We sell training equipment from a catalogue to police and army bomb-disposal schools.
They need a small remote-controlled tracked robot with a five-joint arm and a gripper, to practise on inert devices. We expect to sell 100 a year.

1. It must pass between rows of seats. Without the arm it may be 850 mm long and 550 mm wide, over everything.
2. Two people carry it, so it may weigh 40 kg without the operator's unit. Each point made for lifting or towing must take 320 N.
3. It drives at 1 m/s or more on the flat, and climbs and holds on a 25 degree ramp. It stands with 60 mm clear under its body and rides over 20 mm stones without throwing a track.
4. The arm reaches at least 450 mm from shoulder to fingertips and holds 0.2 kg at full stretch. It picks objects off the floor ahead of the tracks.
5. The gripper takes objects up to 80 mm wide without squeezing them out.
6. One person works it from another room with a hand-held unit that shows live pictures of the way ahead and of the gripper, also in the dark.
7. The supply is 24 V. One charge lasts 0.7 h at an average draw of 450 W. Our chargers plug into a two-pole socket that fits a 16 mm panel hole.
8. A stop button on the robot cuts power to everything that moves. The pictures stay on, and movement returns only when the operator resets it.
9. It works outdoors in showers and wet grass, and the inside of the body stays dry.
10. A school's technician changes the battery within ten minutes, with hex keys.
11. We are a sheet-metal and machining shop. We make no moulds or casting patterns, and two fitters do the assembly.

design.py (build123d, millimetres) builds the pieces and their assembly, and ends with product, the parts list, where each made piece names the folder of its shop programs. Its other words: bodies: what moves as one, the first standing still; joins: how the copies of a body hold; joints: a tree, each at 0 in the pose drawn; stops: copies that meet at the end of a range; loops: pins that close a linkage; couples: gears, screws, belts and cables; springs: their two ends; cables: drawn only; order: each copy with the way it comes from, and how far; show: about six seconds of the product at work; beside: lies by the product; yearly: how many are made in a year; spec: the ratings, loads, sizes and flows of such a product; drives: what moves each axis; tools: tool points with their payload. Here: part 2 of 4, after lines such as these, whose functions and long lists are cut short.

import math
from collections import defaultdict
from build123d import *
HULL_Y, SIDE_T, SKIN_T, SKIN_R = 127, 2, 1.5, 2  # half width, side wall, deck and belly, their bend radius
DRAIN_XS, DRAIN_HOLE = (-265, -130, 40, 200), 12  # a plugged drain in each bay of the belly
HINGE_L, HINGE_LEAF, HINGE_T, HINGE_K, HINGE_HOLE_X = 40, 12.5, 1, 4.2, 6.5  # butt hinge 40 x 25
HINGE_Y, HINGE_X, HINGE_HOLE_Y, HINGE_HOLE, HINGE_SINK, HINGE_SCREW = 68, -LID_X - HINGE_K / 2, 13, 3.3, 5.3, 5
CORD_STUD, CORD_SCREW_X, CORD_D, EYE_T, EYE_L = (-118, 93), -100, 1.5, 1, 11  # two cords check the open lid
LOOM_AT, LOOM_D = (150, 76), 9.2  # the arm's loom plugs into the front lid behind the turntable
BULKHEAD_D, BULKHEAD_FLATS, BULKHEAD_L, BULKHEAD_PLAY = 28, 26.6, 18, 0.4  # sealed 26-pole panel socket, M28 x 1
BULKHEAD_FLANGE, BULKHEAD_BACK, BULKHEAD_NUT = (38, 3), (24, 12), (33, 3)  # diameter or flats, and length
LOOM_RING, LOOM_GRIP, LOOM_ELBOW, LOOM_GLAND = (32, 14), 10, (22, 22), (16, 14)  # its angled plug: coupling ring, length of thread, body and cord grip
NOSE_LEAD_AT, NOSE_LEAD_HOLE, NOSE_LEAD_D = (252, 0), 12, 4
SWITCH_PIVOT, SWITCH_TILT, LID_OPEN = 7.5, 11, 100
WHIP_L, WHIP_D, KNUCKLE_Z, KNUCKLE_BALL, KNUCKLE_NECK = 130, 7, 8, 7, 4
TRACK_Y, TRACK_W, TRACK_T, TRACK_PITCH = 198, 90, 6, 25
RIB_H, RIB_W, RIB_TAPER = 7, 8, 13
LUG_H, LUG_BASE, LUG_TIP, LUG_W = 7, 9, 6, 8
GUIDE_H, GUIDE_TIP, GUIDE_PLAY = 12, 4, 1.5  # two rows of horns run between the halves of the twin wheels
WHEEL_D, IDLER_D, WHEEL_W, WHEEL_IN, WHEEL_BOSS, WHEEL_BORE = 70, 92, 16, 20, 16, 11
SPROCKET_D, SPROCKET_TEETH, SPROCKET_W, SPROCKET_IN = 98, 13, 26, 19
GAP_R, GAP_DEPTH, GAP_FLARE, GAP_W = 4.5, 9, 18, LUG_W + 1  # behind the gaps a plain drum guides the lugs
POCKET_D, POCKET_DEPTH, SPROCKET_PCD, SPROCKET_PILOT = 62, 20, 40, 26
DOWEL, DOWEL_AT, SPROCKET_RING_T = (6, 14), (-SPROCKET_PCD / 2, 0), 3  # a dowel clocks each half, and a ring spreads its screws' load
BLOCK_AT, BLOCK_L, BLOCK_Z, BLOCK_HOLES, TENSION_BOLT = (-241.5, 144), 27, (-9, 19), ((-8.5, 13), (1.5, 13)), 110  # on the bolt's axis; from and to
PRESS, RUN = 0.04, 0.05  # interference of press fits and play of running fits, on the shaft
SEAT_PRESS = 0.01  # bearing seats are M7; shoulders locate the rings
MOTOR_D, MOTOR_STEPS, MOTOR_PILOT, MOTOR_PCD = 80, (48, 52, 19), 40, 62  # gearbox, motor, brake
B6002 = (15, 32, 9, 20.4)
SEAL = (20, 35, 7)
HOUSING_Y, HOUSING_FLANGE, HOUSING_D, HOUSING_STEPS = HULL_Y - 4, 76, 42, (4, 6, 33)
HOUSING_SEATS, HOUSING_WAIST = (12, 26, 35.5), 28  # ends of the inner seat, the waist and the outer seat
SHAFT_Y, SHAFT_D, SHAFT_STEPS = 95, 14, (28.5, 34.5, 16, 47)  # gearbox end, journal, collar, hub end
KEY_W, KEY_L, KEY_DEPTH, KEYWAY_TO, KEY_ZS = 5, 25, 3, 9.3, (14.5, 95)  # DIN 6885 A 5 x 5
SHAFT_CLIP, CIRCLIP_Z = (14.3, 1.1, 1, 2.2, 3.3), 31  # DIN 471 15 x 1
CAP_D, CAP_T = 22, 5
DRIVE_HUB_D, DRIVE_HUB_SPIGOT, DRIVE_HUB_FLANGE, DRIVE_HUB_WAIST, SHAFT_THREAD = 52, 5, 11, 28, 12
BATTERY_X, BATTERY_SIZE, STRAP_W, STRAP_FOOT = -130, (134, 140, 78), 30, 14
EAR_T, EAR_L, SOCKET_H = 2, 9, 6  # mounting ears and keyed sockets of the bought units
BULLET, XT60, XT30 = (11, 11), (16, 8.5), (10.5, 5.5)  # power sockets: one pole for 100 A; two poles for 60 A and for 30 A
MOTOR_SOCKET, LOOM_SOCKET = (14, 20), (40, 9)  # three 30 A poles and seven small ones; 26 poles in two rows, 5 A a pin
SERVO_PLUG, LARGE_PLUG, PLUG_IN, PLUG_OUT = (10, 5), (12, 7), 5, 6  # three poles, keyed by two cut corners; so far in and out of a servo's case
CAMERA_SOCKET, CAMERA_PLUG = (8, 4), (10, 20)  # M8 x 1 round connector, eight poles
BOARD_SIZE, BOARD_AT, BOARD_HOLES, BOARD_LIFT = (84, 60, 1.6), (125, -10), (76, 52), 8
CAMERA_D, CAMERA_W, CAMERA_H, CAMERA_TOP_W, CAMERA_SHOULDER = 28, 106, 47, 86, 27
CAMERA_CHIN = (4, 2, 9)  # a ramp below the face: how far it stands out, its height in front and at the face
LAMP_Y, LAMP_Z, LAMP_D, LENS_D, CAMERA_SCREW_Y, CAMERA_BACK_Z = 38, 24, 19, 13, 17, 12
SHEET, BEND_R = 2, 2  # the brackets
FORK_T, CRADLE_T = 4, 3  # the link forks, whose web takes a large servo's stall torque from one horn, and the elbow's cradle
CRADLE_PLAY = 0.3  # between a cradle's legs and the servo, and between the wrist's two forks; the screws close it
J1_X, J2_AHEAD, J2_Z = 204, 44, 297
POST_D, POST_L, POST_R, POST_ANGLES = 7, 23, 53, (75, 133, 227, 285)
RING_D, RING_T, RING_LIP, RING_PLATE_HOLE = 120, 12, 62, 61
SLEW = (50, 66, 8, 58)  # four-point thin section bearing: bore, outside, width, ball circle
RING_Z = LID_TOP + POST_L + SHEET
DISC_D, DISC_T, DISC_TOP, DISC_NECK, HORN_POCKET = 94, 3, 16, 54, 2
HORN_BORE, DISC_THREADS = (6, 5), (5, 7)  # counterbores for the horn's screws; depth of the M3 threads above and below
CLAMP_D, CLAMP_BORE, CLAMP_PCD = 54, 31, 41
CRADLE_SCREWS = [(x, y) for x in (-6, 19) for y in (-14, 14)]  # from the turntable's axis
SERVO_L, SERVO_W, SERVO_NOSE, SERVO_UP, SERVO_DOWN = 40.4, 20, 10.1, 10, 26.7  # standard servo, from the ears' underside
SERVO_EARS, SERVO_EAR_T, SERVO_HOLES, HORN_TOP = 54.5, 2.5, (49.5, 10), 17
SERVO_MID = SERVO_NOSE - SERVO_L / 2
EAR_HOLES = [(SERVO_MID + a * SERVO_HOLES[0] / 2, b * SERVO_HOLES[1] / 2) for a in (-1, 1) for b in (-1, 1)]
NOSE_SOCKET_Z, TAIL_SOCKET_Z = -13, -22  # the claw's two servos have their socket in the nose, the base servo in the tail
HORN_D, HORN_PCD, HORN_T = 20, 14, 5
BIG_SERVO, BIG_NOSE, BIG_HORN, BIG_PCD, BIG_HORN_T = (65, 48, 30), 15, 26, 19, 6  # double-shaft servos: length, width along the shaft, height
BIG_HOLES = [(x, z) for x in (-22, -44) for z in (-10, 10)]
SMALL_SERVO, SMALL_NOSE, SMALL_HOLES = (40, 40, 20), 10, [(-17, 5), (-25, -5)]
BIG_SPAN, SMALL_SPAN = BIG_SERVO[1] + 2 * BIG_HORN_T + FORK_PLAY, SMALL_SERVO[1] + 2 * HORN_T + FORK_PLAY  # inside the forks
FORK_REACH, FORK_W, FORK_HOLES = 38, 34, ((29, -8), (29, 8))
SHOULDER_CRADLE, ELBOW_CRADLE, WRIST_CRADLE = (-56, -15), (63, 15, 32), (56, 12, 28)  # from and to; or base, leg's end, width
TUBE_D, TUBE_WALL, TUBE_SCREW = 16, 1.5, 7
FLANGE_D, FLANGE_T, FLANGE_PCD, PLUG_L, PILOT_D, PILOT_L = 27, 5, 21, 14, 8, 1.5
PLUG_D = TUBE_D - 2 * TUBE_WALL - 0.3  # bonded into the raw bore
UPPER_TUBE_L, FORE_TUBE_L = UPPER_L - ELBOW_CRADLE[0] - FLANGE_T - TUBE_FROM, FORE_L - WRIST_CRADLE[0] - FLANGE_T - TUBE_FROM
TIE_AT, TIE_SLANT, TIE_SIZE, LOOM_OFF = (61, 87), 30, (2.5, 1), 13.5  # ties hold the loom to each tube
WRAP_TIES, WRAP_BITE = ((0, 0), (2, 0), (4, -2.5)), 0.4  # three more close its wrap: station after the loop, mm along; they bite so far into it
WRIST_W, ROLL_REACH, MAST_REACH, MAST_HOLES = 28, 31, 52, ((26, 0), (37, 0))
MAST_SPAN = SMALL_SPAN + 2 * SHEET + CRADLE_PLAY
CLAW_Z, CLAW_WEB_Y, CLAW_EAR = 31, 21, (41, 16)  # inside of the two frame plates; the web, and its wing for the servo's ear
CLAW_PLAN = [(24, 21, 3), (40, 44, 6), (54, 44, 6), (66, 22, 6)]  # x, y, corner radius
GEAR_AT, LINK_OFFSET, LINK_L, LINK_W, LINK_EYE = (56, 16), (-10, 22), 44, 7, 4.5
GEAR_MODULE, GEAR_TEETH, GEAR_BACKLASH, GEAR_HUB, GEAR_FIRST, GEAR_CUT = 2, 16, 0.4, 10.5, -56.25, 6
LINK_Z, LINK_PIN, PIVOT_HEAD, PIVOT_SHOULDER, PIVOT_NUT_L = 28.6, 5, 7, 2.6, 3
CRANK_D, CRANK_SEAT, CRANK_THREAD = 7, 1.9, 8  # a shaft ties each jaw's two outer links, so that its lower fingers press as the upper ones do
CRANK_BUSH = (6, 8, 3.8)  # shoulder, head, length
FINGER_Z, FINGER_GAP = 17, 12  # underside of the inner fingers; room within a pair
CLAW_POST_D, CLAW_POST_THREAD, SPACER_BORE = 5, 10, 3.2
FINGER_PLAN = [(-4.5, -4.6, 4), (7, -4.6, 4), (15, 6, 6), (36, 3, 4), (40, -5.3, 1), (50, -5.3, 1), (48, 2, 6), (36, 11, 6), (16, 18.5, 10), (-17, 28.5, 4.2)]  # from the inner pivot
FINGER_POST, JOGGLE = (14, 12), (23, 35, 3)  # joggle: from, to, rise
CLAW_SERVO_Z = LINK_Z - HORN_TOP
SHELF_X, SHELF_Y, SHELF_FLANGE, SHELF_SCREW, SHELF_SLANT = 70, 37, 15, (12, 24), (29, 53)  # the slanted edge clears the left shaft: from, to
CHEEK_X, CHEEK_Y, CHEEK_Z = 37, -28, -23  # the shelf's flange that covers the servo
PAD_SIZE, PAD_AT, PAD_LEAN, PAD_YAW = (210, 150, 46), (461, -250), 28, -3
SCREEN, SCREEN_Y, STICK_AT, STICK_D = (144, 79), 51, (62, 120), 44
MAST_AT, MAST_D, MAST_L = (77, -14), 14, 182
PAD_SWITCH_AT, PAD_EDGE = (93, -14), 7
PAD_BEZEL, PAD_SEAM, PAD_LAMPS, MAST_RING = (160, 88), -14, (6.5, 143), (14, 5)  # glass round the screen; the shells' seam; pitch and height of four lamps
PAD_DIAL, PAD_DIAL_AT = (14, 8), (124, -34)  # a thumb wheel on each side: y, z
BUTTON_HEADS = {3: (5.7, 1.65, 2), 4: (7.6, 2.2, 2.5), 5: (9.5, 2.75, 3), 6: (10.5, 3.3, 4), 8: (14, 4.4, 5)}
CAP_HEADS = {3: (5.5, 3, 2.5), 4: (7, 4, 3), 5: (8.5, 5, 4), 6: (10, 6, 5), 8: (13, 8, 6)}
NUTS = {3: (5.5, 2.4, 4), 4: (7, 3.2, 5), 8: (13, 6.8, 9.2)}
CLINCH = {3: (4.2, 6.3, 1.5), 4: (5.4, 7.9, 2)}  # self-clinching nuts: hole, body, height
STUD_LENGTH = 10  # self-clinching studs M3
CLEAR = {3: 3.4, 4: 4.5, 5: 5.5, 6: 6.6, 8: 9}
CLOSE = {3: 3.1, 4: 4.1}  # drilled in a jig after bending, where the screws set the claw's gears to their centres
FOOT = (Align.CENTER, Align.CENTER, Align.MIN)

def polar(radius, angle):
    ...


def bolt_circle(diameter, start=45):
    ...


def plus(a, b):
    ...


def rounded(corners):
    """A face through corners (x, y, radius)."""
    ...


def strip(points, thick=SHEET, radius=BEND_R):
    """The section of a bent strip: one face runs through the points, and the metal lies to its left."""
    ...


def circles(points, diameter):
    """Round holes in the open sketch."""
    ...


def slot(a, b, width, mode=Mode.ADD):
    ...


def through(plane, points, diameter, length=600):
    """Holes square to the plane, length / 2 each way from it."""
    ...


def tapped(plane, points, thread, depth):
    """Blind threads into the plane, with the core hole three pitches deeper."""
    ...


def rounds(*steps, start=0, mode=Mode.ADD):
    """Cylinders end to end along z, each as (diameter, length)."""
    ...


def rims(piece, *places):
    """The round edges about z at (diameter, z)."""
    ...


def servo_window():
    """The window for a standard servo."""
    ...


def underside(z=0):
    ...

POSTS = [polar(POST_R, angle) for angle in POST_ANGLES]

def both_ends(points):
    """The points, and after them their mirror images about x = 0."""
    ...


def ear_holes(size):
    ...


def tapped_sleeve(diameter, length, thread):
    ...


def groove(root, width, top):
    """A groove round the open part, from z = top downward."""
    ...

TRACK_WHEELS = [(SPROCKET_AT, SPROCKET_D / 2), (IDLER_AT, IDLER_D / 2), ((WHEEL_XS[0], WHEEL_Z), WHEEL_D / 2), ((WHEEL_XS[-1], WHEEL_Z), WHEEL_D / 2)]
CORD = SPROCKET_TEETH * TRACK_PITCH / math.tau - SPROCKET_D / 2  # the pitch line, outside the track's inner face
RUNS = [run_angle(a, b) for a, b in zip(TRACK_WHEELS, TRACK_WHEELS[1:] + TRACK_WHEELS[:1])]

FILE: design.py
def track_line(out):
    """The closed line that lies so far outside the track's inner face, from the top of the sprocket backward."""
    edges = []
    for k, angle in enumerate(RUNS):
        (p, r), (q, s), after = TRACK_WHEELS[k], TRACK_WHEELS[(k + 1) % 4], RUNS[(k + 1) % 4]
        edges.append(Edge.make_line(plus(p, polar(r + out, angle)), plus(q, polar(s + out, angle))))
        edges.append(Edge.make_three_point_arc(*[plus(q, polar(s + out, angle + (after - angle) % 360 * f)) for f in (0, 0.5, 1)]))
    return edges


def track_links():
    """A place on the inner face at each pitch: x along the track, y outward."""
    edges, places, done = track_line(CORD), [], 0
    length = sum(e.length for e in edges)
    pitch = length / round(length / TRACK_PITCH)
    for edge in edges:
        while (at := len(places) * pitch - done) < edge.length - 1e-6:
            back = edge.tangent_at(at / edge.length) * -1
            places.append(Plane(edge.position_at(at / edge.length), back, (0, 0, 1)).location * Pos(0, -CORD))
        done += edge.length
    return places


def make_track():
    half = TRACK_W / 2
    guide = WHEEL_IN - GUIDE_PLAY
    with BuildPart() as link:  # one cross rib outside; two drive lugs and two guide horns inside
        with BuildSketch(Plane.YZ):
            Polygon((TRACK_T - 1, -half + 0.5), (TRACK_T + RIB_H, -half + RIB_TAPER), (TRACK_T + RIB_H, half - RIB_TAPER), (TRACK_T - 1, half - 0.5), align=None)
        extrude(amount=RIB_W / 2, both=True)
        for flank, high, tip in ((half, LUG_H, LUG_TIP), (guide, GUIDE_H, GUIDE_TIP)):
            with BuildSketch(Plane.XY.offset(flank - LUG_W), Plane.XY.offset(-flank)):
                Polygon((-tip / 2, -high), (tip / 2, -high), (LUG_BASE / 2, 1), (-LUG_BASE / 2, 1), align=None)
            extrude(amount=LUG_W)
    with BuildPart() as track:
        with BuildSketch():
            add(Face(Wire(track_line(TRACK_T)), [Wire(track_line(0))]))
        extrude(amount=half, both=True)
        with Locations(*track_links()):
            add(link.part.solids())
    return track.part


SPROCKET_WEB = SPROCKET_W - POCKET_DEPTH
DOWEL_IN = DOWEL[1] - SPROCKET_WEB + 0.5  # so far it stands in the hub
GAP_CENTRE = SPROCKET_D / 2 - GAP_DEPTH + GAP_R
GAP_FLANK = plus((GAP_CENTRE, 0), polar(GAP_R, 90 + GAP_FLARE))
GAP_MOUTH = plus(GAP_FLANK, polar(GAP_DEPTH, GAP_FLARE))


def make_sprocket():
    with BuildSketch() as gap:  # takes one lug of the track
        with Locations((GAP_CENTRE, 0)):
            Circle(GAP_R)
        Polygon(*[(x, -y) for x, y in (GAP_FLANK, GAP_MOUTH)], GAP_MOUTH, GAP_FLANK, align=None)
    with BuildPart() as sprocket:
        with BuildSketch():
            Circle(SPROCKET_D / 2)
            circles([(0, 0)], SPROCKET_PILOT)
            circles(bolt_circle(SPROCKET_PCD), CLEAR[5])
            circles([DOWEL_AT], DOWEL[0])
        extrude(amount=SPROCKET_W)
        with BuildSketch(Plane.XY.offset(SPROCKET_W)):
            with PolarLocations(0, SPROCKET_TEETH):
                add(gap.sketch)
        extrude(amount=-GAP_W, mode=Mode.SUBTRACT)
        rounds((POCKET_D, POCKET_DEPTH), start=SPROCKET_WEB, mode=Mode.SUBTRACT)
        chamfer(rims(sprocket, (POCKET_D, SPROCKET_W)), 1)
    return sprocket.part


def make_sprocket_ring():
    with BuildPart() as ring:
        with BuildSketch():
            Circle(DRIVE_HUB_D / 2)
            circles([(0, 0)], SPROCKET_PILOT)
            circles(bolt_circle(SPROCKET_PCD), CLEAR[5])
        extrude(amount=SPROCKET_RING_T)
    return ring.part


def make_sprocket_hub():
    half, pilot = SPROCKET_IN + DRIVE_HUB_SPIGOT, SPROCKET_PILOT - RUN
    steps = [(pilot, DRIVE_HUB_SPIGOT), (DRIVE_HUB_D, DRIVE_HUB_FLANGE)]
    with BuildPart() as hub:
        rounds(*steps, (DRIVE_HUB_WAIST, 2 * (SPROCKET_IN - DRIVE_HUB_FLANGE)), *steps[::-1], start=-half)
        Hole(SHAFT_D / 2)
        chamfer(rims(hub, *[(d, s * z) for d, z in ((pilot, half), (SHAFT_D, half), (DRIVE_HUB_D, SPROCKET_IN)) for s in (-1, 1)]), 0.5)
        Box(KEYWAY_TO, KEY_W, 2 * half, align=(Align.MIN, Align.CENTER, Align.CENTER), mode=Mode.SUBTRACT)
        through(Plane.XY, bolt_circle(SPROCKET_PCD), 5)  # M5
        through(Plane.XY, [DOWEL_AT], DOWEL[0])
    return hub.part


def key_place(z):
    return Plane((SHAFT_D / 2 - KEY_DEPTH, 0, z), (0, 0, 1), (1, 0, 0))


def make_drive_shaft():
    end, journal, collar, hub = SHAFT_STEPS
    with BuildPart() as shaft:
        rounds((SHAFT_D - 0.02, end), (B6002[0], journal), (SEAL[0], collar), (SHAFT_D - 0.02, hub))
        chamfer(rims(shaft, (SHAFT_D, 0), (SHAFT_D, sum(SHAFT_STEPS)), (SEAL[0], end + journal), (SEAL[0], end + journal + collar)), 0.5)
        chamfer(rims(shaft, (B6002[0], end)), 0.3)
        groove(*SHAFT_CLIP[:2], CIRCLIP_Z)
        with BuildSketch(*[key_place(z) for z in KEY_ZS]):
            SlotOverall(KEY_L, KEY_W)
        extrude(amount=KEY_DEPTH + 1, mode=Mode.SUBTRACT)
        tapped(Plane.XY.offset(sum(SHAFT_STEPS)), [(0, 0)], 6, SHAFT_THREAD)
    return shaft.part


def make_shaft_cap():
    with BuildPart() as cap:  # holds the hub on its shaft
        rounds((CAP_D, CAP_T))
        Hole(CLEAR[6] / 2)
    return cap.part


def make_bearing_housing():
    pilot, flange, barrel = HOUSING_STEPS
    inner, waist, outer = HOUSING_SEATS
    top, seat = sum(HOUSING_STEPS), B6002[1] - SEAT_PRESS
    with BuildPart() as housing:
        rounds((MOTOR_PILOT - RUN, pilot), (HOUSING_FLANGE, flange), (HOUSING_D, barrel))
        rounds((seat, inner), (HOUSING_WAIST, waist - inner), (seat, outer - waist), (SEAL[1], top - outer), mode=Mode.SUBTRACT)
        chamfer(rims(housing, (MOTOR_PILOT, 0), (B6002[1], 0), (HOUSING_FLANGE, pilot), (HOUSING_FLANGE, pilot + flange), (HOUSING_D, top), (SEAL[1], top), (B6002[1], outer)), 0.5)
        through(Plane.XY, bolt_circle(MOTOR_PCD), CLEAR[6])
    return housing.part


# ---------------------------------------------------------------- turntable
def make_turntable_post():
    return tapped_sleeve(POST_D, POST_L, 4)


def make_ring_plate():
    with BuildPart() as plate:  # holds the bearing's outer ring in its seat
        with BuildSketch():
            Circle(RING_D / 2)
            circles([(0, 0)], RING_PLATE_HOLE)
            circles(POSTS, CLEAR[4])
        extrude(amount=SHEET)
    return plate.part


def make_turntable_ring():
    with BuildPart() as ring:
        rounds((RING_D, RING_T))
        rounds((SLEW[1], SLEW[2]), (RING_LIP, RING_T - SLEW[2]), mode=Mode.SUBTRACT)
        chamfer(rims(ring, (RING_D, 0), (RING_D, RING_T), (SLEW[1], 0)), 0.5)
        through(Plane.XY, POSTS, CLEAR[4])
    return ring.part


def make_turntable_disc():
    with BuildPart() as disc:
        rounds((SLEW[0], SLEW[2]), (DISC_NECK, DISC_TOP - DISC_T - SLEW[2]), (DISC_D, DISC_T))
        rounds((HORN_D + 0.2, HORN_POCKET), mode=Mode.SUBTRACT)
        chamfer(rims(disc, (SLEW[0], 0), (HORN_D + 0.2, 0), (DISC_D, DISC_TOP), (DISC_D, DISC_TOP - DISC_T)), 0.5)
        with Locations(Plane.XY.offset(DISC_TOP)), Locations(*bolt_circle(HORN_PCD)):
            CounterBoreHole(CLEAR[3] / 2, HORN_BORE[0] / 2, HORN_BORE[1])
        tapped(Plane.XY.offset(DISC_TOP), CRADLE_SCREWS, 3, DISC_THREADS[0])
        tapped(underside(), bolt_circle(CLAMP_PCD, 0), 3, DISC_THREADS[1])
    return disc.part


def make_clamp_ring():
    with BuildPart() as ring:  # holds the disc in the bearing's inner ring
        with BuildSketch():
            Circle(CLAMP_D / 2)
            circles([(0, 0)], CLAMP_BORE)
            circles(bolt_circle(CLAMP_PCD, 0), CLEAR[3])
        extrude(amount=SHEET)
    return ring.part


# ---------------------------------------------------------------- brackets: the joint's axis is y, the link runs along x
def channel(inner, web, end, thick=SHEET):
    """The section of a U in the plane XY: its web's outer face at x = web, its legs out to x = end."""
    half = inner / 2 + thick
    return strip([(end, -half), (web, -half), (web, half), (end, half)][:: 1 if web > end else -1], thick, thick)


def fork(inner, reach, width, horn_pcd, leg_holes, thick=SHEET):
    """A U-bracket whose round-ended legs are screwed to the two horns of a servo."""
    with BuildPart() as bracket:
        with BuildSketch():
            add(channel(inner, reach + thick, -width / 2 - 1, thick))
        extrude(amount=width / 2, both=True)
        with BuildSketch(Plane.XZ):
            slot((0, 0), (2 * reach, 0), width)
            circles([(0, 0)], 8)
            circles(bolt_circle(horn_pcd), CLEAR[3])
            if leg_holes:
                circles(leg_holes, 4)
        extrude(amount=inner, both=True, mode=Mode.INTERSECT)
    return bracket.part


def leg_face(servo, thick):
    """How far the outside of a cradle's leg lies from the servo's middle."""
    return (servo[1] + CRADLE_PLAY) / 2 + thick


def flange_seat():
    """The pilot hole and four screw holes for a tube hub, along x in the open part."""
    through(Plane.YZ, [(0, 0)], PILOT_D + 0.1)
    through(Plane.YZ, bolt_circle(FLANGE_PCD), CLEAR[3])


def make_link_fork():
    with BuildPart() as bracket:
        add(fork(BIG_SPAN, FORK_REACH, FORK_W, BIG_PCD, FORK_HOLES, FORK_T))
        flange_seat()
    return bracket.part


def make_roll_fork():
    with BuildPart() as bracket:
        add(fork(SMALL_SPAN, ROLL_REACH, WRIST_W, HORN_PCD, ()))
        through(Plane.YZ.offset(ROLL_REACH), [(0, 0)], 6, 10)
        through(Plane.YZ.offset(ROLL_REACH), bolt_circle(HORN_PCD), CLEAR[3], 10)
    return bracket.part


def make_camera_fork():
    off, head = bolt_circle(HORN_PCD)[0][0], BUTTON_HEADS[3][0] / 2 + 0.15
    with BuildPart() as bracket:
        add(fork(MAST_SPAN, MAST_REACH, WRIST_W, HORN_PCD, MAST_HOLES))
        with BuildSketch(Plane.XZ):  # the legs are notched, and sit on the heads of the roll fork's own screws
            with Locations((head - off, 0)):
                RectangleRounded(WRIST_W, 2 * (off + head), head, align=(Align.MAX, Align.CENTER))
        extrude(amount=MAST_SPAN, both=True, mode=Mode.SUBTRACT)
        through(Plane.YZ.offset(MAST_REACH), [(s * CAMERA_SCREW_Y, 0) for s in (-1, 1)], CLEAR[3], 10)
    return bracket.part


def end_cradle(sizes, servo, thick, screws, *spares):
    """A U that holds a servo by its tail."""
    base, end, width = sizes
    with BuildPart() as cradle:
        with BuildSketch():
            add(channel(servo[1] + CRADLE_PLAY, -base, -end, thick))
        extrude(amount=width / 2, both=True)
        fillet(cradle.edges().filter_by(Axis.Y).group_by(Axis.X)[-1], 3)
        through(Plane.XZ, screws, CLEAR[3])
        for spare in spares:
            through(Plane.XZ, *spare)
        flange_seat()
    return cradle.part


def make_elbow_cradle():
    return end_cradle(ELBOW_CRADLE, BIG_SERVO, CRADLE_T, BIG_HOLES, ([(-33, 0)], 10), ([(-52, 7), (-52, -7)], 3))


def make_wrist_cradle():
    return end_cradle(WRIST_CRADLE, SMALL_SERVO, SHEET, SMALL_HOLES, ([(-35, 7), (-35, -7), (-46, 7), (-46, -7)], 4))


def make_shoulder_cradle():
    back, front = SHOULDER_CRADLE
    half, floor = leg_face(BIG_SERVO, SHEET), RING_Z + DISC_TOP - J2_Z
    with BuildPart() as cradle:
        with BuildSketch(Plane.YZ.offset(back)):
            add(strip(both_ends([(-half, BIG_SERVO[2] / 2), (-half, floor)])))
        extrude(amount=front - back)
        fillet(cradle.edges().filter_by(Axis.Y).group_by(Axis.Z)[-1], 2)
        through(Plane.XZ, BIG_HOLES, CLEAR[3])
        through(Plane.XZ, [(-33, 0)], 10)
        through(Plane.XY, [(x - J2_AHEAD, y) for x, y in CRADLE_SCREWS], CLEAR[3])
    return cradle.part


def make_tube_hub():
    with BuildPart() as hub:
        rounds((PILOT_D, PILOT_L), (FLANGE_D, FLANGE_T), (PLUG_D, PLUG_L), start=-PILOT_L)
        chamfer(rims(hub, (PILOT_D, -PILOT_L), (FLANGE_D, 0), (FLANGE_D, FLANGE_T), (PLUG_D, FLANGE_T + PLUG_L)), 0.3)
        through(Plane.XY, bolt_circle(FLANGE_PCD), 3)  # M3
        through(Plane.XZ, [(0, FLANGE_T + TUBE_SCREW)], 3)  # M3
    return hub.part


def link_tube(length):
    with BuildPart() as tube:
        rounds((TUBE_D, length))
        Hole(TUBE_D / 2 - TUBE_WALL)
        through(Plane.XZ, [(0, TUBE_SCREW), (0, length - TUBE_SCREW)], CLEAR[3])
    return tube.part


def make_upper_tube():
    return link_tube(UPPER_TUBE_L)


def make_fore_tube():
    return link_tube(FORE_TUBE_L)


# ---------------------------------------------------------------- claw
OUTER_PIVOT = plus(GEAR_AT, LINK_OFFSET)
ROLL_SERVO_AT = Plane((HORN_TOP, 0, 0), (0, -1, 0), (-1, 0, 0)).location
CLAW_SERVO_AT = Pos(*GEAR_AT, CLAW_SERVO_Z) * Rot(0, 0, 90)


def make_claw_frame():
    outside = CLAW_Z + SHEET
    plan = [(HORN_TOP, CLAW_WEB_Y, 0), *CLAW_PLAN]
    with BuildPart() as frame:
        with BuildSketch(Plane.XZ):
            add(channel(2 * CLAW_Z, HORN_TOP, CLAW_PLAN[-1][0] + 1))
        extrude(amount=2 * CLAW_EAR[0], both=True)
        with BuildSketch():
            add(rounded([(x, -y, r) for x, y, r in plan] + plan[::-1]))
            for (x, y), hole in ((GEAR_AT, CLOSE[3]), (OUTER_PIVOT, CRANK_BUSH[0])):
                circles([(x, y), (x, -y)], hole)
        extrude(amount=outside, both=True, mode=Mode.INTERSECT)
        with BuildSketch(Plane.YZ.offset(HORN_TOP)):  # the wing for the roll servo's far ear
            add(rounded([(0, -CLAW_EAR[1], 0), (CLAW_EAR[0], -CLAW_EAR[1], 4), (*CLAW_EAR, 4), (0, CLAW_EAR[1], 0)]))
        extrude(amount=SHEET)
        with BuildSketch(Plane(ROLL_SERVO_AT)):
            add(servo_window())
        extrude(amount=-SHEET, mode=Mode.SUBTRACT)
        through(Plane(ROLL_SERVO_AT), EAR_HOLES, CLEAR[3], 2 * SHEET)
        through(Plane.YZ.offset(HORN_TOP), [(s * SHELF_SCREW[0], SHELF_SCREW[1]) for s in (-1, 1)], CLOSE[3], 2 * SHEET)
        with BuildSketch(Plane.XY.offset(CLAW_Z)):  # a bay over the claw servo's horn screws
            slot(GEAR_AT, plus(GEAR_AT, (20, 0)), 2 * GEAR_HUB)
        extrude(amount=SHEET, mode=Mode.SUBTRACT)
    return frame.part


def make_claw_shelf():
    low, back = CLAW_SERVO_Z + SERVO_EAR_T, HORN_TOP + SHEET
    plan = [(back, -CLAW_WEB_Y, 0), (SHELF_X, -CLAW_WEB_Y, 0), (SHELF_X, SHELF_Y, 4), (SHELF_SLANT[1], SHELF_Y, 4), (SHELF_SLANT[0], CLAW_WEB_Y, 4), (back, CLAW_WEB_Y, 0)]
    with BuildPart() as shelf:  # carries the claw servo between the frame's plates
        with BuildSketch(Plane.XZ):
            add(strip([(back, low + SHELF_FLANGE - 1), (back, low), (SHELF_X + 1, low)]))
        extrude(amount=2 * SHELF_Y, both=True)
        with BuildSketch():
            add(rounded(plan))
        extrude(amount=CLAW_Z, mode=Mode.INTERSECT)
        with BuildSketch(Plane.YZ.offset(CHEEK_X)):
            add(strip([(0, low + SHEET), (CHEEK_Y, low + SHEET), (CHEEK_Y, CHEEK_Z)]))
        extrude(amount=SHELF_X - CHEEK_X)
        fillet(shelf.edges().filter_by(Axis.Y).group_by(Axis.Z)[0], 3)
        with BuildSketch(Plane(CLAW_SERVO_AT)):  # the servo comes in from below
            add(servo_window())
        extrude(amount=SERVO_UP, mode=Mode.SUBTRACT)
        through(Plane(CLAW_SERVO_AT), EAR_HOLES, CLOSE[4], 2 * SERVO_UP)
        through(Plane.YZ.offset(back), [(s * SHELF_SCREW[0], SHELF_SCREW[1]) for s in (-1, 1)], CLOSE[3], 2 * SHEET)
    return shelf.part


def link_outline():
    slot((0, 0), (LINK_L, 0), LINK_W)
    with Locations((0, 0), (LINK_L, 0)):
        Circle(LINK_EYE)


def make_claw_link():
    with BuildPart() as link:
        with BuildSketch():
            link_outline()
            circles([(0, 0), (LINK_L, 0)], LINK_PIN)
        extrude(amount=SHEET)
    return link.part


def gear_sector(first):
    """A sector of involute teeth, pressure angle 20; the first stands at that angle and the rest follow clockwise."""
    pitch_r, step, pressure = GEAR_MODULE * GEAR_TEETH / 2, 360 / GEAR_TEETH, math.radians(20)
    base, root, tip = pitch_r * math.cos(pressure), pitch_r - 1.25 * GEAR_MODULE, pitch_r + GEAR_MODULE

    def half(r):
        roll = math.acos(min(base / r, 1))
        return step / 4 + math.degrees(math.tan(pressure) - pressure - math.tan(roll) + roll - GEAR_BACKLASH / 4 / pitch_r)

    with BuildSketch(mode=Mode.PRIVATE) as sector:
        with BuildLine():
            for k in range(GEAR_CUT):
                mid = first - k * step
                for s in (-1, 1):
                    Line(polar(root, mid + s * half(root)), polar(base, mid + s * half(base)))
                    ThreePointArc(*[polar(r, mid + s * half(r)) for r in (base, pitch_r + GEAR_MODULE / 8, tip)])
                Line(polar(tip, mid - half(tip)), polar(tip, mid + half(tip)))
                if k:
                    Line(polar(root, mid + half(root)), polar(root, mid + step - half(root)))
            Polyline(polar(root, mid - half(root)), (0, 0), polar(root, first + half(root)))
        make_face()
    return sector.sketch


def gear_link(first, hub_holes):
    with BuildPart() as link:
        with BuildSketch():
            link_outline()
            Circle(GEAR_HUB)
            add(gear_sector(first))
            circles([(0, 0), (LINK_L, 0)], LINK_PIN)
            if hub_holes:
                circles(hub_holes, CLEAR[3])
        extrude(amount=SHEET)
    return link.part


def make_drive_sector():
    return gear_link(GEAR_FIRST, bolt_circle(HORN_PCD))


def make_idle_sector():
    return gear_link(GEAR_FIRST - 180 / GEAR_TEETH, ())


def finger(rise):
    """A finger of the left jaw, joggled up or down; turned over, it serves the right jaw."""
    start, end, _ = JOGGLE
    with BuildPart() as blade:
        with BuildSketch(Plane.XZ):
            add(strip([(-LINK_L, 0), (start, 0), (end, rise), (2 * LINK_L, rise)]))
        extrude(amount=LINK_L, both=True)
        with BuildSketch():
            add(rounded(FINGER_PLAN))
            circles([(0, 0), LINK_OFFSET, FINGER_POST], CLEAR[3])
        extrude(amount=LINK_L, both=True, mode=Mode.INTERSECT)
    return blade.part


def make_raised_finger():
    return finger(JOGGLE[2])


def make_dropped_finger():
    return finger(-JOGGLE[2])

def shouldered(length, bore, pin=LINK_PIN, head=PIVOT_HEAD):
    """A link turns on the shoulder, which stands at z = 0, and the body behind it keeps the link on."""
    with BuildPart() as pivot:
        rounds((pin - RUN, PIVOT_SHOULDER), (head, length - PIVOT_SHOULDER))
        chamfer(rims(pivot, (head, length)), 0.3)
        chamfer(rims(pivot, (pin, 0)), 0.2)
        Hole(bore / 2)
    return pivot.part


def make_pivot_spacer():
    return shouldered(FINGER_GAP, SPACER_BORE)


def make_pivot_nut():
    return shouldered(PIVOT_SHOULDER + PIVOT_NUT_L, 3)  # M3


def make_crank_bush():
    pin, head, length = CRANK_BUSH
    return shouldered(length, SPACER_BORE, pin, head)  # it clamps an outer link on its shaft, and turns in the frame


def make_crank_shaft():
    seat, end = (LINK_PIN + PRESS, CRANK_SEAT), LINK_Z + CRANK_SEAT
    with BuildPart() as shaft:  # the seats are knurled, and the two links are pressed on parallel, on a pin through their far eyes
        rounds(seat, (CRANK_D, 2 * LINK_Z), seat, start=-end)
        chamfer(rims(shaft, (LINK_PIN, -end), (LINK_PIN, end)), 0.3)
        for face in (underside(-end), Plane.XY.offset(end)):
            tapped(face, [(0, 0)], 3, CRANK_THREAD)
    return shaft.part


def make_claw_post():
    with BuildPart() as post:
        rounds((CLAW_POST_D, 2 * FINGER_Z))
        chamfer(post.edges().filter_by(GeomType.CIRCLE), 0.2)
        for end in (underside(), Plane.XY.offset(2 * FINGER_Z)):
            tapped(end, [(0, 0)], 3, CLAW_POST_THREAD)
    return post.part


# ---------------------------------------------------------------- bought: fasteners and bearings
def socket_screw(head, key, thread, length, outline):
    tip = 0.6 if thread > 4 else 0.12 * thread
    with BuildPart() as screw:
        with BuildSketch(Plane.XZ):
            Polygon((0, -length), (thread / 2 - tip, -length), (thread / 2, tip - length), (thread / 2, 0), *outline, (0, head), align=None)
        revolve(axis=Axis.Z)
        with BuildSketch(Plane.XY.offset(head)):
            RegularPolygon(key / 2, 6, major_radius=False)
        extrude(amount=-0.55 * head, mode=Mode.SUBTRACT)
    return screw.part


def make_button_screw(thread, length):
    d, h, key = BUTTON_HEADS[thread]
    return socket_screw(h, key, thread, length, [(d / 2, 0), (d / 2, 0.15 * h), (0.42 * d, 0.6 * h), (0.23 * d, h)])


def make_cap_screw(thread, length):
    d, h, key = CAP_HEADS[thread]
    return socket_screw(h, key, thread, length, [(d / 2, 0), (d / 2, 0.9 * h), (0.45 * d, h)])


def hexagon(flats, length, bore=0, start=0):
    with BuildPart() as prism:
        with BuildSketch(Plane.XY.offset(start)):
            RegularPolygon(flats / 2, 6, major_radius=False)
            if bore:
                circles([(0, 0)], bore)
        extrude(amount=length)
    return prism.part


def make_locknut(thread):
    flats, height, whole = NUTS[thread]
    with BuildPart() as nut:
        add(hexagon(flats, height))
        rounds((0.9 * flats, whole - height), start=height)
        Hole(thread / 2)
    return nut.part


def make_tension_bolt():
    with BuildPart() as bolt:
        add(hexagon(NUTS[8][0], 5.3))
        rounds((8, TENSION_BOLT), start=-TENSION_BOLT)
        chamfer(rims(bolt, (8, -TENSION_BOLT)), 0.6)
    return bolt.part


def ring(bore, outside, width, broken=None):
    """A plain ring; its edges at the diameter broken are chamfered."""
    with BuildPart() as sleeve:
        rounds((outside, width))
        Hole(bore / 2)
        if broken:
            chamfer(rims(sleeve, (broken, 0), (broken, width)), 0.3)
    return sleeve.part


def make_inner_ring(size):
    return ring(size[0], size[3], size[2], size[0])


def make_outer_ring(size):
    return ring(size[3] + 0.2, size[1], size[2], size[1])


def make_slew_ring(outer):
    bore, outside, width, balls = SLEW
    with BuildPart() as race:  # the balls are drawn as a rib of the inner ring
        if outer:
            add(ring(balls + 2.4, outside, width, outside))
            rounds((balls + 4.2, 2.2), start=width / 2 - 1.1, mode=Mode.SUBTRACT)
        else:
            add(ring(bore, balls - 2.4, width, bore))
            with Locations((0, 0, width / 2 - 1)):
                add(ring(bore + 1, balls + 4, 2))
    return race.part


def make_shaft_seal():
    bore, outside, width = SEAL
    r, big = bore / 2, outside / 2
    with BuildPart() as seal:
        with BuildSketch(Plane.XZ):
            Polygon((r + 1.5, 0), (big, 0), (big, width), (big - 2, width), (big - 2, 2), (r + 2, 2), (r + 2, width - 0.5), (r + 1.5, width - 0.5), (r, 5), (r + 1.5, 2), align=None)
        revolve(axis=Axis.Z)
    return seal.part


def make_key():
    with BuildPart() as key:
        with BuildSketch():
            SlotOverall(KEY_L, KEY_W)
        extrude(amount=KEY_W)
    return key.part


def make_dowel():
    with BuildPart() as pin:
        rounds(DOWEL)
        chamfer(pin.edges().filter_by(GeomType.CIRCLE), 0.6)
    return pin.part


def make_circlip(size):
    bore, _, thick, wide, gap = size
    with BuildPart() as clip:  # without its lugs
        with BuildSketch():
            Circle(bore / 2 + wide)
            circles([(0, 0)], bore)
            Rectangle(gap, bore, align=(Align.CENTER, Align.MAX), mode=Mode.SUBTRACT)
        extrude(amount=thick)
    return clip.part


def make_clinch_nut(thread):
    hole, body, height = CLINCH[thread]
    with BuildPart() as nut:
        rounds((hole, 0.9), (body, height), start=-0.9)
        Hole(thread / 2)
    return nut.part


def make_clinch_stud():
    with BuildPart() as stud:  # its head lies flush with the sheet's far face at z = 0
        rounds((3, STUD_LENGTH))
        chamfer(rims(stud, (3, STUD_LENGTH)), 0.35)
    return stud.part


def make_hinge_screw():
    length = HINGE_SCREW
    with BuildPart() as screw:  # countersunk; the leaf's face lies on z = 0
        with BuildSketch(Plane.XZ):
            Polygon((0, 0.1 - length), (1.5, 0.1 - length), (1.5, 1.5 - HINGE_SINK / 2), (HINGE_SINK / 2 + 0.1, 0.1), (0, 0.1), align=None)
        revolve(axis=Axis.Z)
        add(hexagon(2, 1.2, start=-1), mode=Mode.SUBTRACT)
    return screw.part


def make_cord_eye():
    with BuildPart() as eye:  # the cord leaves toward -x
        with BuildSketch():
            Circle(3.5)
            Rectangle(EYE_L, 2, align=(Align.MAX, Align.CENTER))
            circles([(0, 0)], 3.2)
        extrude(amount=EYE_T)
        with Locations((3 - EYE_L, 0, CORD_D + 0.2)):
            Cylinder(CORD_D, 6, rotation=(0, 90, 0))
    return eye.part


def make_lead_grommet():
    with BuildPart() as grommet:  # its skin is pierced for the lead
        rounds((14, 2), (NOSE_LEAD_HOLE, SKIN_T), (16, 2), start=-SKIN_T - 2)
        fillet(rims(grommet, (16, 2)), 0.8)
        chamfer(rims(grommet, (14, -SKIN_T - 2)), 1.2)
        rounds((8, SKIN_T + 3.2), (NOSE_LEAD_D, 0.8), start=-SKIN_T - 2, mode=Mode.SUBTRACT)
    return grommet.part


def make_drain_plug():
    with BuildPart() as bung:  # pushed in from below; the belly's underside lies on z = 0
        rounds((16, 2), (DRAIN_HOLE, SKIN_T), (14, 2), start=-2)
        fillet(rims(bung, (16, -2)), 0.8)
        chamfer(rims(bung, (14, SKIN_T + 2)), 1.2)
        rounds((8, SKIN_T + 2), mode=Mode.SUBTRACT)
    return bung.part


def make_loom_socket():
    with BuildPart() as socket:  # it goes in from below, and its flange seals on the lid's underside at z = 0
        rounds((BULKHEAD_D, BULKHEAD_L))
        Box(2 * BULKHEAD_D, BULKHEAD_FLATS, BULKHEAD_L, align=FOOT, mode=Mode.INTERSECT)
        rounds(BULKHEAD_BACK, BULKHEAD_FLANGE, start=-BULKHEAD_BACK[1] - BULKHEAD_FLANGE[1])
        rounds((LOOM_ELBOW[0], 4), start=BULKHEAD_L - 4, mode=Mode.SUBTRACT)
    return socket.part


def make_loom_plug():
    body, rise = LOOM_ELBOW
    with BuildPart() as shell:  # it seats on the socket's rim at z = 0, and the loom leaves toward -x; the coupling ring is drawn fast
        rounds(LOOM_RING, start=-LOOM_GRIP)
        with PolarLocations(LOOM_RING[0] / 2, 12):
            Cylinder(1, 2 * LOOM_GRIP, mode=Mode.SUBTRACT)
        rounds((BULKHEAD_D, LOOM_GRIP), start=-LOOM_GRIP, mode=Mode.SUBTRACT)
        rounds((body, rise + body / 2))
        fillet(rims(shell, (body, rise + body / 2)), 4)
        with Locations(Plane((0, 0, rise), (0, 1, 0), (-1, 0, 0))):
            Cylinder(LOOM_GLAND[0] / 2, body / 2 + LOOM_GLAND[1], align=FOOT)
    return shell.part


def make_servo_plug(size):
    x, y = size[0] / 2, size[1] / 2
    with BuildPart() as housing:  # the case's face lies on z = 0
        with BuildSketch(Plane.XY.offset(-PLUG_IN)):
            Polygon(*both_ends([(x, -y), (x, y - 1.5), (x - 1.5, y)]), align=None)
        extrude(amount=PLUG_IN + PLUG_OUT)
    return housing.part


def make_camera_plug():
    with BuildPart() as shell:
        rounds(CAMERA_PLUG)
        chamfer(rims(shell, CAMERA_PLUG), 1.5)
        rounds(CAMERA_SOCKET, mode=Mode.SUBTRACT)
    return shell.part


def make_cable_tie(slant):
    wide, thick = TIE_SIZE
    with BuildPart() as tie:  # round a tube along z and the loom on its +y side
        with BuildSketch():
            for grown, mode in ((thick, Mode.ADD), (0, Mode.SUBTRACT)):
                slot((0, 0), (0, LOOM_OFF - 3), TUBE_D + 2 * grown, mode)
            with Locations((-TUBE_D / 2 - thick - 1.5, LOOM_OFF - 5)):
                Rectangle(4, 4)  # its head
        extrude(amount=TUBE_D, both=True)
        Box(4 * TUBE_D, 4 * TUBE_D, wide, rotation=(0, slant, 0), mode=Mode.INTERSECT)
    return tie.part


def make_wrap_tie():
    wide, thick = TIE_SIZE
    with BuildPart() as tie:  # round the loom along z, with its head and cut tail toward +x
        with BuildSketch():
            Circle(LOOM_D / 2 - WRAP_BITE + thick)
            with Locations((LOOM_D / 2 - WRAP_BITE, 0)):
                Rectangle(4.5, 4, align=(Align.MIN, Align.CENTER))
                Rectangle(9, thick, align=(Align.MIN, Align.CENTER))
            circles([(0, 0)], LOOM_D - 2 * WRAP_BITE)
        extrude(amount=wide / 2, both=True)
    return tie.part


def make_male_standoff():
    with BuildPart() as standoff:
        add(hexagon(NUTS[3][0], BOARD_LIFT))
        rounds((3, 6), start=-6)
        rounds((3, 6), start=BOARD_LIFT - 6, mode=Mode.SUBTRACT)
    return standoff.part


def make_hinge_leaf(moving):
    side, third = (1 if moving else -1), HINGE_L / 3
    knuckles = [(0, third - 0.3)] if moving else [(-third, third), (third, third)]
    with BuildPart() as leaf:  # drawn flat; the pin runs along y
        with Locations((side * (HINGE_LEAF + HINGE_K / 2 + 0.2) / 2, 0)):
            Box(HINGE_LEAF - HINGE_K / 2 - 0.2, HINGE_L, HINGE_T, align=FOOT)
        for y, wide in knuckles:
            with Locations((side * HINGE_K / 2, y)):
                Box(HINGE_K - 0.4, wide, HINGE_T, align=FOOT)
            with Locations((0, y, HINGE_K / 2)):
                Cylinder(HINGE_K / 2, wide, rotation=(90, 0, 0))
        with Locations((0, 0, HINGE_K / 2)):
            Cylinder(1.13 if moving else 1.1, HINGE_L, rotation=(90, 0, 0), mode=Mode.SUBTRACT if moving else Mode.ADD)
        with Locations(*[(side * HINGE_HOLE_X, s * HINGE_HOLE_Y, HINGE_T) for s in (-1, 1)]):
            CounterSinkHole(HINGE_HOLE / 2, HINGE_SINK / 2, HINGE_T, 90)
    return leaf.part


# ---------------------------------------------------------------- bought: motors and servos
MOTOR_LEAD = (-MOTOR_D / 2 - 4, 0, -MOTOR_STEPS[0] - MOTOR_STEPS[1] / 2)
MOTOR_BORE = (25, 2.5, 36)  # hollow output: diameter, its end below the flange, length
FORWARD, BACKWARD = Plane.YZ.location, Plane((0, 0, 0), (0, 1, 0), (-1, 0, 0)).location
SERVO_SOCKETS = {  # the mouth of each kind's socket, with its z axis pointing out, and its plug
    "Base servo": (Pos(SERVO_NOSE - SERVO_L, 0, TAIL_SOCKET_Z) * BACKWARD, SERVO_PLUG),
    "Claw servo": (Pos(SERVO_NOSE, 0, NOSE_SOCKET_Z) * FORWARD, SERVO_PLUG),
    "Large servo": (Pos(BIG_NOSE, 0, 0) * FORWARD, LARGE_PLUG),
    "Wrist servo": (Pos(SMALL_NOSE - SMALL_SERVO[0], 0, 0) * BACKWARD, SERVO_PLUG),
}


def servo_socket(kind):
    """The keyed socket in the open part."""
    mouth, size = SERVO_SOCKETS[kind]
    add(mouth * make_servo_plug(size), mode=Mode.SUBTRACT)


def make_gearmotor_case():
    gearbox, motor, brake = MOTOR_STEPS
    with BuildPart() as case:  # the flange lies on z = 0
        rounds((MOTOR_D - 14, brake), (MOTOR_D, motor + gearbox), start=-sum(MOTOR_STEPS))
        chamfer(rims(case, (MOTOR_D - 14, -sum(MOTOR_STEPS)), (MOTOR_D, 0), (MOTOR_D, -gearbox - motor)), 1)
        groove(MOTOR_D - 1, 0.5, -gearbox)
        rounds((MOTOR_BORE[0] + 0.1, MOTOR_BORE[2]), (MOTOR_PILOT, MOTOR_BORE[1]), start=-sum(MOTOR_BORE[1:]), mode=Mode.SUBTRACT)
        with Locations(*bolt_circle(MOTOR_PCD)):
            Hole(3, 14)  # M6
        with Locations(MOTOR_LEAD):
            Box(10, *MOTOR_SOCKET, align=(Align.MIN, Align.CENTER, Align.CENTER))  # socket for phases, Hall sensors and brake
    return case.part


def make_gearmotor_output():
    with BuildPart() as output:
        rounds((MOTOR_BORE[0], MOTOR_BORE[2]), start=-sum(MOTOR_BORE[1:]))
        Hole(SHAFT_D / 2)
        Box(KEYWAY_TO, KEY_W, 4 * MOTOR_BORE[2], align=(Align.MIN, Align.CENTER, Align.CENTER), mode=Mode.SUBTRACT)
    return output.part


def make_servo_case(kind):
    with BuildPart() as case:  # the ears' underside lies on z = 0, the output's axis is z
        with BuildSketch(Plane.XY.offset(-SERVO_DOWN)):
            with Locations((SERVO_MID, 0)):
                RectangleRounded(SERVO_L, SERVO_W, 1)
        extrude(amount=SERVO_DOWN + SERVO_UP)
        with BuildSketch():
            with Locations((SERVO_MID, 0)):
                RectangleRounded(SERVO_EARS, SERVO_W, 1.6)
            circles(EAR_HOLES, 4.2)
        extrude(amount=SERVO_EAR_T)
        rounds((13, 1.6), start=SERVO_UP)
        rounds((6, 8), start=SERVO_UP - 6, mode=Mode.SUBTRACT)
        servo_socket(kind)
    return case.part


def make_servo_output():
    with BuildPart() as output:  # 25-tooth spline with its metal disc horn
        rounds((5.9, 8), (9, 2), (HORN_D, 3), start=HORN_TOP - 13)
        through(Plane.XY, bolt_circle(HORN_PCD), 3)  # M3
        rounds((5.5, 1), start=HORN_TOP - 1, mode=Mode.SUBTRACT)
    return output.part


def make_twin_servo_case(kind, size, nose, holes):
    length, width, height = size
    with BuildPart() as case:  # shaft along y, tail toward -x
        with BuildSketch(Plane.XZ):
            with Locations((nose - length / 2, 0)):
                RectangleRounded(length, height, 3)
            circles([(0, 0)], 8.1)
        extrude(amount=width / 2, both=True)
        chamfer([edge for face in case.faces().filter_by(Axis.Y) for edge in face.outer_wire().edges()], 0.8)
        for s in (-1, 1):
            with Locations(Plane.XZ.offset(s * width / 2)), Locations(*holes):
                Cylinder(1.5, 12, mode=Mode.SUBTRACT)  # M3
            with BuildSketch(Plane.XZ.offset(s * width / 4)):  # seams of the aluminium middle section
                with Locations((nose - length / 2, 0)):
                    Rectangle(length + 1, height + 1)
                    RectangleRounded(length - 0.6, height - 0.6, 3, mode=Mode.SUBTRACT)
            extrude(amount=0.2, both=True, mode=Mode.SUBTRACT)
        servo_socket(kind)
    return case.part


def make_twin_servo_output(size, span, horn, pcd):
    back = size[1] / 2 + 0.2
    with BuildPart() as output:  # the driven horn and the floating idler disc opposite, drawn as one and as the fork holds them
        Cylinder(4, 2 * back + 1, rotation=(90, 0, 0))
        with Locations(*[(0, s * (back + span / 2) / 2, 0) for s in (-1, 1)]):
            Cylinder(horn / 2, span / 2 - back, rotation=(90, 0, 0))
        faces = output.faces().filter_by(Axis.Y).sort_by(Axis.Y)
        chamfer(faces[0].edges() + faces[-1].edges(), 0.8)  # the fork's lead-in
        through(Plane.XZ, bolt_circle(pcd), 3)  # M3
    return output.part


# ---------------------------------------------------------------- bought: electrics
BATTERY_PLUGS = {"plus": (40, -45, BULLET), "minus": (40, 45, BULLET)}


def sockets(height, plugs):
    """Keyed sockets on top of the open part."""
    for x, y, size in plugs.values():
        with Locations((x, y, height)):
            Box(*size, SOCKET_H, align=FOOT)


def make_unit(size, plugs, fins=0):
    length, width, height = size
    with BuildPart() as unit:
        with BuildSketch():
            RectangleRounded(length, width, 2)
            circles(ear_holes(size), CLEAR[3])
        extrude(amount=EAR_T)
        Box(length - 2 * EAR_L, width, height, align=FOOT)
        if fins:
            with Locations(*[(0, s * width / 2, height * (k + 1) / (fins + 1)) for s in (-1, 1) for k in range(fins)]):
                Box(length - 2 * EAR_L, 8, 2, mode=Mode.SUBTRACT)
        sockets(height, plugs)
    return unit.part


def make_battery():
    with BuildPart() as pack:
        Box(*BATTERY_SIZE, align=FOOT)
        fillet(pack.edges(), 4)
        sockets(BATTERY_SIZE[2], BATTERY_PLUGS)
    return pack.part


def make_stop_body():
    with BuildPart() as body:  # the collar seats on the panel at z = 0
        rounds((14, 18.5), (16, 9.5), (20, 5), start=-28)
        rounds((13.4, 10), start=-5, mode=Mode.SUBTRACT)
    return body.part


def make_stop_head():
    with BuildPart() as head:
        rounds((13.3, 14), (30, 14), start=-1)
        fillet(rims(head, (30, 27)), 7)
    return head.part


def make_main_switch():
    with BuildPart() as switch:  # goes in from behind; the panel's front lies at z = 0
        with Locations((0, 0, -SKIN_T - 22)):
            Box(30, 18, 22, align=FOOT)
        rounds((12, 12), start=-SKIN_T)
        rounds((7.1, 9), start=SWITCH_PIVOT - 3.55, mode=Mode.SUBTRACT)
    return switch.part


def make_switch_lever():
    with BuildPart() as lever:
        Sphere(3.5)
        Cone(1.8, 2.4, 17, align=FOOT)
    return lever.part


def make_charge_socket():
    with BuildPart() as socket:  # its two contacts are female, and lie 4 deep in the insulator
        rounds((16, 5), (19, 2.5), (16, 11.5), start=-SKIN_T - 7.5)
        rounds((13.2, 2), start=8, mode=Mode.SUBTRACT)
        with Locations((-3.8, 0), (3.8, 0)):
            Cylinder(1.1, 8, align=FOOT, mode=Mode.SUBTRACT)
    return socket.part


def make_charge_cap():
    with BuildPart() as cap:  # it seals on the socket's rim at z = 10
        rounds((20, 8), start=4)
        chamfer(rims(cap, (20, 12)), 1)
        rounds((16, 6), start=4, mode=Mode.SUBTRACT)
    return cap.part


def make_aerial_base():
    with BuildPart() as base:  # the panel's front lies at z = 0
        rounds((6, 10), (10, 2), (KNUCKLE_NECK, KNUCKLE_Z - 2), start=-10)
        with Locations((0, 0, KNUCKLE_Z)):
            Sphere(KNUCKLE_BALL / 2)
    return base.part


def make_aerial():
    gap = KNUCKLE_NECK + 0.2
    with BuildPart() as whip:  # about the knuckle's ball; it swivels, and folds over toward +x
        rounds((10, 18), (WHIP_D, WHIP_L - 15.5), start=-2.5)
        chamfer(rims(whip, (10, 15.5)), 1.4)
        fillet(rims(whip, (WHIP_D, WHIP_L)), 3)
        Sphere(KNUCKLE_BALL / 2 + 0.02, mode=Mode.SUBTRACT)
        with Locations((0, 0, gap / 2)):
            Box(10, gap, 10, align=(Align.MIN, Align.CENTER, Align.MAX), mode=Mode.SUBTRACT)
    return whip.part


def make_camera_case():
    front, half, (chin, lip, ramp) = CAMERA_D / 2, CAMERA_W / 2, CAMERA_CHIN
    face = Plane.YZ.offset(front)
    with BuildPart() as case:  # it looks along x; z = 0 is its underside
        with BuildSketch(Plane.YZ):
            add(rounded(both_ends([(half - 3, 0, 2), (half, CAMERA_SHOULDER, 3), (CAMERA_TOP_W / 2, CAMERA_H, 2)])))
        extrude(amount=front, both=True)
        chamfer(case.faces().sort_by(Axis.X)[0].edges(), 1.5)
        with BuildSketch(Plane.XZ):
            Polygon((front - 1, 0), (front + chin, 0), (front + chin, lip), (front, ramp), (front - 1, ramp), align=None)
        extrude(amount=half - 5, both=True)
        with BuildSketch(face):  # a scoop round each lamp
            for s in (-1, 1):
                slot((s * LAMP_Y, LAMP_Z - 4), (s * LAMP_Y, LAMP_Z + 6), LAMP_D + 4)
        extrude(amount=-1.5, mode=Mode.SUBTRACT)
        through(face, [(s * LAMP_Y, LAMP_Z) for s in (-1, 1)], LAMP_D, 9)
        with Locations(face), Locations((0, LAMP_Z)):
            Cylinder(LENS_D / 2 + 1.5, 5, align=FOOT)
            Cylinder(LENS_D / 2 - 1.5, 5, align=FOOT, mode=Mode.SUBTRACT)
        with Locations(Plane.YZ.offset(-front)), Locations((0, CAMERA_BACK_Z)):
            Cylinder(CAMERA_SOCKET[0] / 2, 2 * CAMERA_SOCKET[1])
        through(Plane.YZ.offset(-front), [(s * CAMERA_SCREW_Y, CAMERA_BACK_Z) for s in (-1, 1)], 3, 12)  # M3
        through(Plane.XY, [(0, s * CAMERA_SCREW_Y) for s in (-1, 1)], 3, 12)  # M3
    return case.part


def make_glass(diameter):
    with BuildPart() as glass:
        rounds((diameter, 4.5))
        fillet(rims(glass, (diameter, 4.5)), 1.4)
    return glass.part


def make_controller_case():
    width, height, depth = PAD_SIZE
    half = width / 2
    with BuildPart() as case:  # the face lies on z = 0
        with BuildSketch() as plan:
            add(rounded(both_ends([(half - 5, 0, 16), (half, 80, 200), (half, height, 8), (half - 42, height, 0), (half - 46, height + 4, 0)])))
        extrude(amount=-depth)
        fillet(case.faces().sort_by(Axis.Z)[0].edges(), PAD_EDGE)
        chamfer(case.faces().sort_by(Axis.Z)[-1].edges(), 5)
        with BuildSketch(Plane.XY.offset(PAD_SEAM)):
            Rectangle(2 * width, 3 * height)
            add(offset(plan.sketch, -0.6, mode=Mode.PRIVATE), mode=Mode.SUBTRACT)
        extrude(amount=0.8, mode=Mode.SUBTRACT)
        for size, deep in ((PAD_BEZEL, 0.4), (SCREEN, 1)):
            with BuildSketch():
                with Locations((0, SCREEN_Y)):
                    Rectangle(*size)
            extrude(amount=-deep, mode=Mode.SUBTRACT)
        through(Plane.XY, [((k - 1.5) * PAD_LAMPS[0], PAD_LAMPS[1]) for k in range(4)], 2.5, 1.6)
        with Locations(*[(s * STICK_AT[0], STICK_AT[1]) for s in (-1, 1)]):
            Hole(STICK_D / 2, 5)
        with BuildSketch():  # five keys round the power key
            with Locations(*[(x, STICK_AT[1] + y) for x, y in ((-19, 0), (19, 0), (-24, -17), (0, -17), (24, -17))]):
                RectangleRounded(11, 7, 2)
            with Locations((0, STICK_AT[1])):
                Circle(4.5)
        extrude(amount=1.2)
    return case.part


def make_controller_stick():
    with BuildPart() as stick:
        with BuildSketch(Plane.XZ):  # a rubber boot of three folds, and the lever
            Polygon((0, 0), (22, 0), (22, 4), (20, 6), (17, 3), (14, 8), (11, 5), (8, 10), (5, 8), (2, 10), (2, 20), (4, 21), (4, 28), (0, 28), align=None)
        revolve(axis=Axis.Z)
    return stick.part


def make_controller_mast():
    foot = MAST_RING[1]
    with BuildPart() as mast:
        rounds((MAST_D + 2, 16 - foot), (MAST_D, 1), (MAST_D + 2, 14), start=foot)
        with Locations((0, 0, 31)):
            Cone(MAST_D / 2, MAST_D / 2 - 1, MAST_L - 31, align=FOOT)
        fillet(rims(mast, (MAST_D - 2, MAST_L)), 4)
        with Locations((0, 3 - MAST_D / 2, 40)):  # the slot of its knuckle
            Box(4, MAST_D, 14, align=(Align.CENTER, Align.MAX, Align.CENTER), mode=Mode.SUBTRACT)
    return mast.part


def make_controller_socket():
    with BuildPart() as socket:  # the bright foot of a mast
        rounds(MAST_RING)
    return socket.part


def make_controller_dial():
    with BuildPart() as dial:
        rounds(PAD_DIAL)
        chamfer(rims(dial, PAD_DIAL), 1)
        with PolarLocations(PAD_DIAL[0] / 2, 12):
            Cylinder(0.8, PAD_DIAL[1], align=FOOT, mode=Mode.SUBTRACT)
    return dial.part


def make_controller_switch():
    with BuildPart() as switch:
        rounds((14, 4), (3.5, 13))
        fillet(rims(switch, (3.5, 17)), 1.2)
    return switch.part


def make_slab(length, width, thick):
    with BuildPart() as slab:
        Box(length, width, thick, align=FOOT)
    return slab.part


# ---------------------------------------------------------------- where each copy goes, and in which order
# Every screw in a tapped hole is set with medium thread locker, but those of the lids and the battery's strap, and the idlers' bolts.
PLACES, BODIES, SCREWS = defaultdict(list), defaultdict(list, hull=[]), {}
ORDER, JOINS, JOINTS, STOPS, LOOPS, COUPLES, SPRINGS, DRIVES = [], [], [], [], [], [], [], []
X, Y, Z = Vector(1, 0, 0), Vector(0, 1, 0), Vector(0, 0, 1)
OVER = Rot(180, 0, 0)


def xyz(v):
    return [round(c, 9) + 0 for c in Vector(v)]


def point(place, *local):
    return (place * Pos(*local)).position


def way(place, *local):
    return point(place, *local) - place.position


def on(plane, points):
    return [plane.location * Pos(*p) for p in points]


def across(side, at, y, inward=False, turn=0):
    """A place at (x, z), y from the middle on that side, with its z axis outward or inward."""
    x, z = polar(1, turn)
    return Plane((at[0], side * y, at[1]), (x, 0, z), (0, -side if inward else side, 0)).location


def upright(side, at, y, thick=0):
    """A place for a plate drawn in (x, z) that reaches outward from y."""
    return Plane((at[0], side * y + thick * (side > 0), at[1]), (1, 0, 0), (0, -1, 0)).location


class Stage:
    """Steps of assembly on one bench; a finished stage goes into the next as a group."""

    def __init__(self, name, body="hull"):
        self.name, self.body, self.steps = name, body, []

    def step(self, names, moves, **words):
        if len(moves) == 1:
            words.update({"from": xyz(moves[0].normalized()), "travel": round(moves[0].length, 2)})
        elif moves:
            words["path"] = [xyz(move) for move in moves]
        self.steps.append({"put": names, **words})

    def enter(self, piece, place, body=None):
        PLACES[piece].append(place)
        name = f"{piece}-{len(PLACES[piece])}"
        BODIES[body or self.body].append(name)
        return name

    def fit(self, piece, place, *moves, body=None, **words):
        """One copy, which comes to its place backward along the moves."""
        name = self.enter(piece, place, body)
        self.step([name], moves, **words)
        return name

    def fit_all(self, piece, places, *moves, body=None):
        names = [self.enter(piece, place, body) for place in places]
        self.step(names, moves)
        return names

    def fit_unit(self, parts, *moves):
        """The parts of one bought unit, each as (piece, place, body)."""
        names = [self.enter(*part) for part in parts]
        self.step(names, moves)
        return names

    def screw(self, head, thread, length, places, body=None, bright=False, beyond=()):
        piece = f"{'Zinc' if bright else 'Black'} {head} screw M{thread}x{length}"
        SCREWS[piece] = head, thread, length, bright
        return self.fit_all(piece, places, way(places[0], 0, 0, length + 6), *beyond, body=body)

    def take(self, other, *moves):
        ORDER.append({"group": other.name, "steps": other.steps})
        self.step(["@" + other.name], moves)


def join(a, b, how):
    JOINS.append([a, b, how])


def hinge(body, parent, at, axis, span=None, name=None, **words):
    JOINTS.append({"name": name or body, "type": "hinge", "on": parent, "moves": body, "at": xyz(at), "axis": xyz(axis), **({"range": span} if span else {}), **words})


def bearing(stage, kind, place, housing, shaft, move):
    return stage.fit_unit([(f"{kind} outer ring", place, housing), (f"{kind} inner ring", place, shaft)], move)


def clinched(stage, title, sheet, fastener, places, pressed, move):
    """A sheet, as (piece, place), gets its self-clinching fasteners on the press before it goes in."""
    press = Stage(title, stage.body)
    name = press.fit(*sheet)
    for copy in press.fit_all(fastener, places, pressed):
        join(copy, name, "press")
    stage.take(press, *move)
    return name
